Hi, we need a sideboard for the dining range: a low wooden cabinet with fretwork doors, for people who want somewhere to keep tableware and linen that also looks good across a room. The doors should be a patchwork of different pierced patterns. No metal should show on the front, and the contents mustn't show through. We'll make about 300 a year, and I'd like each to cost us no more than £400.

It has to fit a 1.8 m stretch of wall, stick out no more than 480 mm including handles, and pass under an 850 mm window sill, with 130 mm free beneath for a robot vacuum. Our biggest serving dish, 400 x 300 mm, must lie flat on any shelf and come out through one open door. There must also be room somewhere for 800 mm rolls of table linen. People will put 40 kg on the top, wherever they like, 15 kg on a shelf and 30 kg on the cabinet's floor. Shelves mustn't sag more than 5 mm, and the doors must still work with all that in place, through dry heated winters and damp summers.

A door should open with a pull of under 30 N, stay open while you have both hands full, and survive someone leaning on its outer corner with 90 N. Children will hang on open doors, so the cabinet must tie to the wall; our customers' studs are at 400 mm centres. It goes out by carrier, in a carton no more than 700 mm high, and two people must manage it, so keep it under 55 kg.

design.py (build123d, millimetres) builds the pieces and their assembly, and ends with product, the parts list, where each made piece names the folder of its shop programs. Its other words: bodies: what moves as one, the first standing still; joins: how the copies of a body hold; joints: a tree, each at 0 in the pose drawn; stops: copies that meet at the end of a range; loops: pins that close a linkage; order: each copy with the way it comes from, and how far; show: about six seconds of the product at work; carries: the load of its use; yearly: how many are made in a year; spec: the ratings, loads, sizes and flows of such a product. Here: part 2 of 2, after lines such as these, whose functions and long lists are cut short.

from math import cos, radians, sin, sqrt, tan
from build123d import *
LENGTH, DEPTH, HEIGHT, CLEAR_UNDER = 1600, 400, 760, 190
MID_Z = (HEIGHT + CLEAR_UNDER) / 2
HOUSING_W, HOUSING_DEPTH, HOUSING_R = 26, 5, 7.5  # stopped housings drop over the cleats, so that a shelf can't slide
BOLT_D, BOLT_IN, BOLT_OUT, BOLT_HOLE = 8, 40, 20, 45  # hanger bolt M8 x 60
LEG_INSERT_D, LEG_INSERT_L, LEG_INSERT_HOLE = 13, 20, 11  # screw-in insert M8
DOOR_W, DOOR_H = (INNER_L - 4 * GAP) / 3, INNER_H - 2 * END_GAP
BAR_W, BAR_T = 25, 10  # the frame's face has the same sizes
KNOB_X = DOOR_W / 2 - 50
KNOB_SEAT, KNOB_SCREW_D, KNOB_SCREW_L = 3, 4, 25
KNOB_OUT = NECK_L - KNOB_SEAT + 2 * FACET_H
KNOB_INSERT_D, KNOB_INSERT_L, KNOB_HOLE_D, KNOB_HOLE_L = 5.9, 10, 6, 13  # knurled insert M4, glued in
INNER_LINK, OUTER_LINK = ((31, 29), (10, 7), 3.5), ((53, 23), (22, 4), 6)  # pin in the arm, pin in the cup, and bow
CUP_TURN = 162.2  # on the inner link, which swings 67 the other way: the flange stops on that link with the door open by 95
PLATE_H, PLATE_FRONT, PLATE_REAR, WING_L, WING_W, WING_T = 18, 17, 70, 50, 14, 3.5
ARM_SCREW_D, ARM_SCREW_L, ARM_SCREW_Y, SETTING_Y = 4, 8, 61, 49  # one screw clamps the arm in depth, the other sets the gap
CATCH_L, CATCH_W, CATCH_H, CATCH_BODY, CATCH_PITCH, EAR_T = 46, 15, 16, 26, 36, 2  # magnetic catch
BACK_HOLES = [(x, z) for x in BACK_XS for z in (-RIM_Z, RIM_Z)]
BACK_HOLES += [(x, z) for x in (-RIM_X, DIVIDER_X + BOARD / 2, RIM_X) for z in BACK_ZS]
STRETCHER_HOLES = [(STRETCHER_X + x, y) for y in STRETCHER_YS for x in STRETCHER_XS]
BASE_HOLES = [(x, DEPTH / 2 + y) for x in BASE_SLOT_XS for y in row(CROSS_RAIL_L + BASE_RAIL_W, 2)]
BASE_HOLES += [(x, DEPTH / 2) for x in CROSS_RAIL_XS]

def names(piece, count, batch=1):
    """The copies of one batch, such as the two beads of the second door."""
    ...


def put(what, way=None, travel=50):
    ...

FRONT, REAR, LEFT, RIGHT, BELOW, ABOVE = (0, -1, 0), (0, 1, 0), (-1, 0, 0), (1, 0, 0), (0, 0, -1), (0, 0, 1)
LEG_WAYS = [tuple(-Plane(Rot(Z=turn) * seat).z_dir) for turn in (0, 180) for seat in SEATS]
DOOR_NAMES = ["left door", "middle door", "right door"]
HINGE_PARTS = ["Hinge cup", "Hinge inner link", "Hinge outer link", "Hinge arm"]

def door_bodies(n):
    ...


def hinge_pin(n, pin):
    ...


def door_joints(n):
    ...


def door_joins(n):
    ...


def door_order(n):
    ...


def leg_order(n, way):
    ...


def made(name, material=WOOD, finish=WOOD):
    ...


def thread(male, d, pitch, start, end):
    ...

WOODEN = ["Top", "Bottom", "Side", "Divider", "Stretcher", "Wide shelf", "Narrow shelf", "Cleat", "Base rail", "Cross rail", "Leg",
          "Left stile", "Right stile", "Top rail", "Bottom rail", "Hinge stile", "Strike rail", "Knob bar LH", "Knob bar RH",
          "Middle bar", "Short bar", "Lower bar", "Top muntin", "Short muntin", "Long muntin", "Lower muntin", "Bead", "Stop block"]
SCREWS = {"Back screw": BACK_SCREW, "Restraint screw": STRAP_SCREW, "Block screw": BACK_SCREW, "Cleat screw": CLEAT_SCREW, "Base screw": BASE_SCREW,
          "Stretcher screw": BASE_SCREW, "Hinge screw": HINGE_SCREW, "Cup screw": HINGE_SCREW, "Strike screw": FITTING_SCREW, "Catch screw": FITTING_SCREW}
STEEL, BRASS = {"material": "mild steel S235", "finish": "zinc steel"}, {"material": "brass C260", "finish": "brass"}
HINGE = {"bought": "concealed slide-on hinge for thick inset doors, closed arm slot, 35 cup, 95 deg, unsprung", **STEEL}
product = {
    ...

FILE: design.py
    "pieces": {
        **{name: made(name)[name] for name in WOODEN},
        **made("Back", "plywood"),
        **made("Fretwork", "plywood", "cherry"),  # hardwood-faced with the grain upright, stained red-brown and sealed
        **made("Backer", "MDF", "black paint"),
        **made("Knob", finish="beech"),
        **{name: {"bought": f"WOOD {d}x{length}"} for name, (d, length) in SCREWS.items()},
        "Knob screw": {"bought": f"ISO7045 M{KNOB_SCREW_D}x{KNOB_SCREW_L}"},
        "Washer": {"bought": f"ISO7089 M{KNOB_SCREW_D}"},
        "Knob insert": {"bought": "knurled insert M4 x 10", **BRASS, "threads": [thread(False, KNOB_SCREW_D, 0.7, 0, KNOB_INSERT_L)]},
        "Leg insert": {"bought": "screw-in insert nut for wood M8 x 20", **STEEL, "threads": [
            thread(True, LEG_INSERT_D, -3, 0, LEG_INSERT_L), thread(False, BOLT_D, 1.25, 0, LEG_INSERT_L)]},
        "Hanger bolt": {"bought": "hanger bolt M8 x 60", **STEEL, "threads": [
            thread(True, BOLT_D, -3.6, BOLT_IN, 0), thread(True, BOLT_D, 1.25, BOLT_IN, BOLT_IN + BOLT_OUT)]},
        "Dowel": {"bought": "fluted beech dowel 8 x 40", "material": "beech", "finish": "beech"},
        "Foot pad": {"bought": "self-adhesive felt pad 20 x 3", "material": "felt", "finish": "brown felt"},
        **{name: HINGE for name in HINGE_PARTS},
        "Hinge plate": {"bought": "cross mounting plate for a slide-on hinge, 18 high", "material": "zinc", "finish": "zinc steel", "threads": [
            {"male": False, "d": ARM_SCREW_D, "pitch": 0.7, "from": [PLATE_H, ARM_SCREW_Y, 0], "to": [0, ARM_SCREW_Y, 0]}]},
        "Arm screw": {"bought": f"ISO7045 M{ARM_SCREW_D}x{ARM_SCREW_L}"},
        "Magnetic catch": {"bought": "magnetic catch 46 x 15, 20 N", "material": "ABS", "finish": "brown plastic",
                           "grams": 18},  # only its case is ABS, round a ferrite magnet and two steel poles
        "Strike": {"bought": "steel strike plate 40 x 14 for a magnetic catch", **STEEL},
        "Wall restraint": {"bought": "anti-tip strap 20 x 150 with two steel brackets", **STEEL,
                           "grams": 30},  # the strap is limp webbing, and its free bracket is screwed to the wall in use
    },
    "bodies": {"carcass": ["Bottom-1"], **door_bodies(1), **door_bodies(2), **door_bodies(3)},
    "joins": [
        *[[a, b, "glue"] for a in ("Side-1", "Side-2", "Divider-1") for b in ("Top-1", "Bottom-1")],
        *[[stretcher, "Top-1", "glue"] for stretcher in names("Stretcher", 2)],
        *[[f"{p} shelf-1", cleat, "rests"] for n, p in enumerate(("Wide", "Narrow"), 1) for cleat in names("Cleat", 2, n)],
        *[[cross, rail, "glue"] for cross in names("Cross rail", 4) for rail in names("Base rail", 2)],
        *[[dowel, rail, "glue"] for i, dowel in enumerate(names("Dowel", 16)) for rail in (f"Base rail-{i // 8 + 1}", f"Cross rail-{(i if i < 8 else 15 - i) // 2 + 1}")],
        *[[pad, leg, "glue"] for pad, leg in zip(names("Foot pad", 4), names("Leg", 4))],  # by the pads' own adhesive
        *door_joins(1), *door_joins(2), *door_joins(3),
    ],
    "joints": [*door_joints(1), *door_joints(2), *door_joints(3)],
    "loops": [{"between": [f"{name} outer links", name], **hinge_pin(n, OUTER_LINK[1])} for n, name in enumerate(DOOR_NAMES, 1)],
    "stops": [
        {"joint": name, "at": at, "between": pair} for n, name in enumerate(DOOR_NAMES, 1)
        for at, pair in ((0, [f"Strike-{n}", f"Magnetic catch-{n}"]), *[(CUP_TURN, [f"Hinge cup-{i}", f"Hinge inner link-{i}"]) for i in (2 * n - 1, 2 * n)])],
    "order": [
        put(["Bottom-1"]), put(["Side-1", "Side-2", "Divider-1"], ABOVE), put(["Top-1"], ABOVE),
        *[put(names(p, count, n), way) for n, way in enumerate((RIGHT, LEFT) * 2, 1) for p, count in (("Cleat", 1), ("Cleat screw", 3))],
        {"group": "base", "steps": [
            put(["Base rail-1"]), put(names("Dowel", 8), REAR), put(names("Cross rail", 4), REAR), put(names("Dowel", 8, 2), REAR),
            put(["Base rail-2"], REAR), *[put([f"Leg insert-{n}"], way) for n, way in enumerate(LEG_WAYS, 1)]]},
        put(["@base"], BELOW), put(names("Base screw", len(BASE_HOLES)), BELOW),
        put(names("Magnetic catch", 3), BELOW), put(names("Catch screw", 6), BELOW),
        put(names("Stretcher", 2), BELOW), put(names("Stretcher screw", len(STRETCHER_HOLES)), BELOW, 100),
        put(names("Stop block", 2), ABOVE), put(names("Block screw", 4), ABOVE),
        *door_order(1), *door_order(2), *door_order(3),
        {"put": ["Wide shelf-1", "Narrow shelf-1"], "path": [[0, 0, 2 * HOUSING_DEPTH], [0, DEPTH, 0]]},
        put(["Back-1"], REAR), put(names("Back screw", len(BACK_HOLES)), REAR),
        *[step for n, way in enumerate(LEG_WAYS, 1) for step in leg_order(n, way)],
        put(names("Wall restraint", 2), REAR), put(names("Restraint screw", 4), REAR),
    ],
    "show": [
        {"move": {"left door": CUP_TURN, "right door": CUP_TURN}, "seconds": 1.8},
        {"move": {"middle door": CUP_TURN}, "seconds": 1.4},
        {"move": {"middle door": 0}, "seconds": 1.2},
        {"move": {"left door": 0, "right door": 0}, "seconds": 1.6},
    ],
    "carries": [{"on": ["Top-1"], "newtons": 500}, {"on": ["Bottom-1"], "newtons": 400},
                {"on": ["Wide shelf-1"], "newtons": 200}, {"on": ["Narrow shelf-1"], "newtons": 200}],

    "spec": {"size": [LENGTH, round(KNOB_OUT + DEPTH + EAR_T), HEIGHT], "grams": 48000, "loads": [  # a hand pushes each door against its stops, and leans on one
        *[{"joint": name, "newtons": 60} for name in DOOR_NAMES],
        {"on": "Top rail-2", "newtons": 100, "way": list(BELOW), "at": [-KNOB_X, BAR_T, MID_Z + DOOR_H / 2]}]},
}
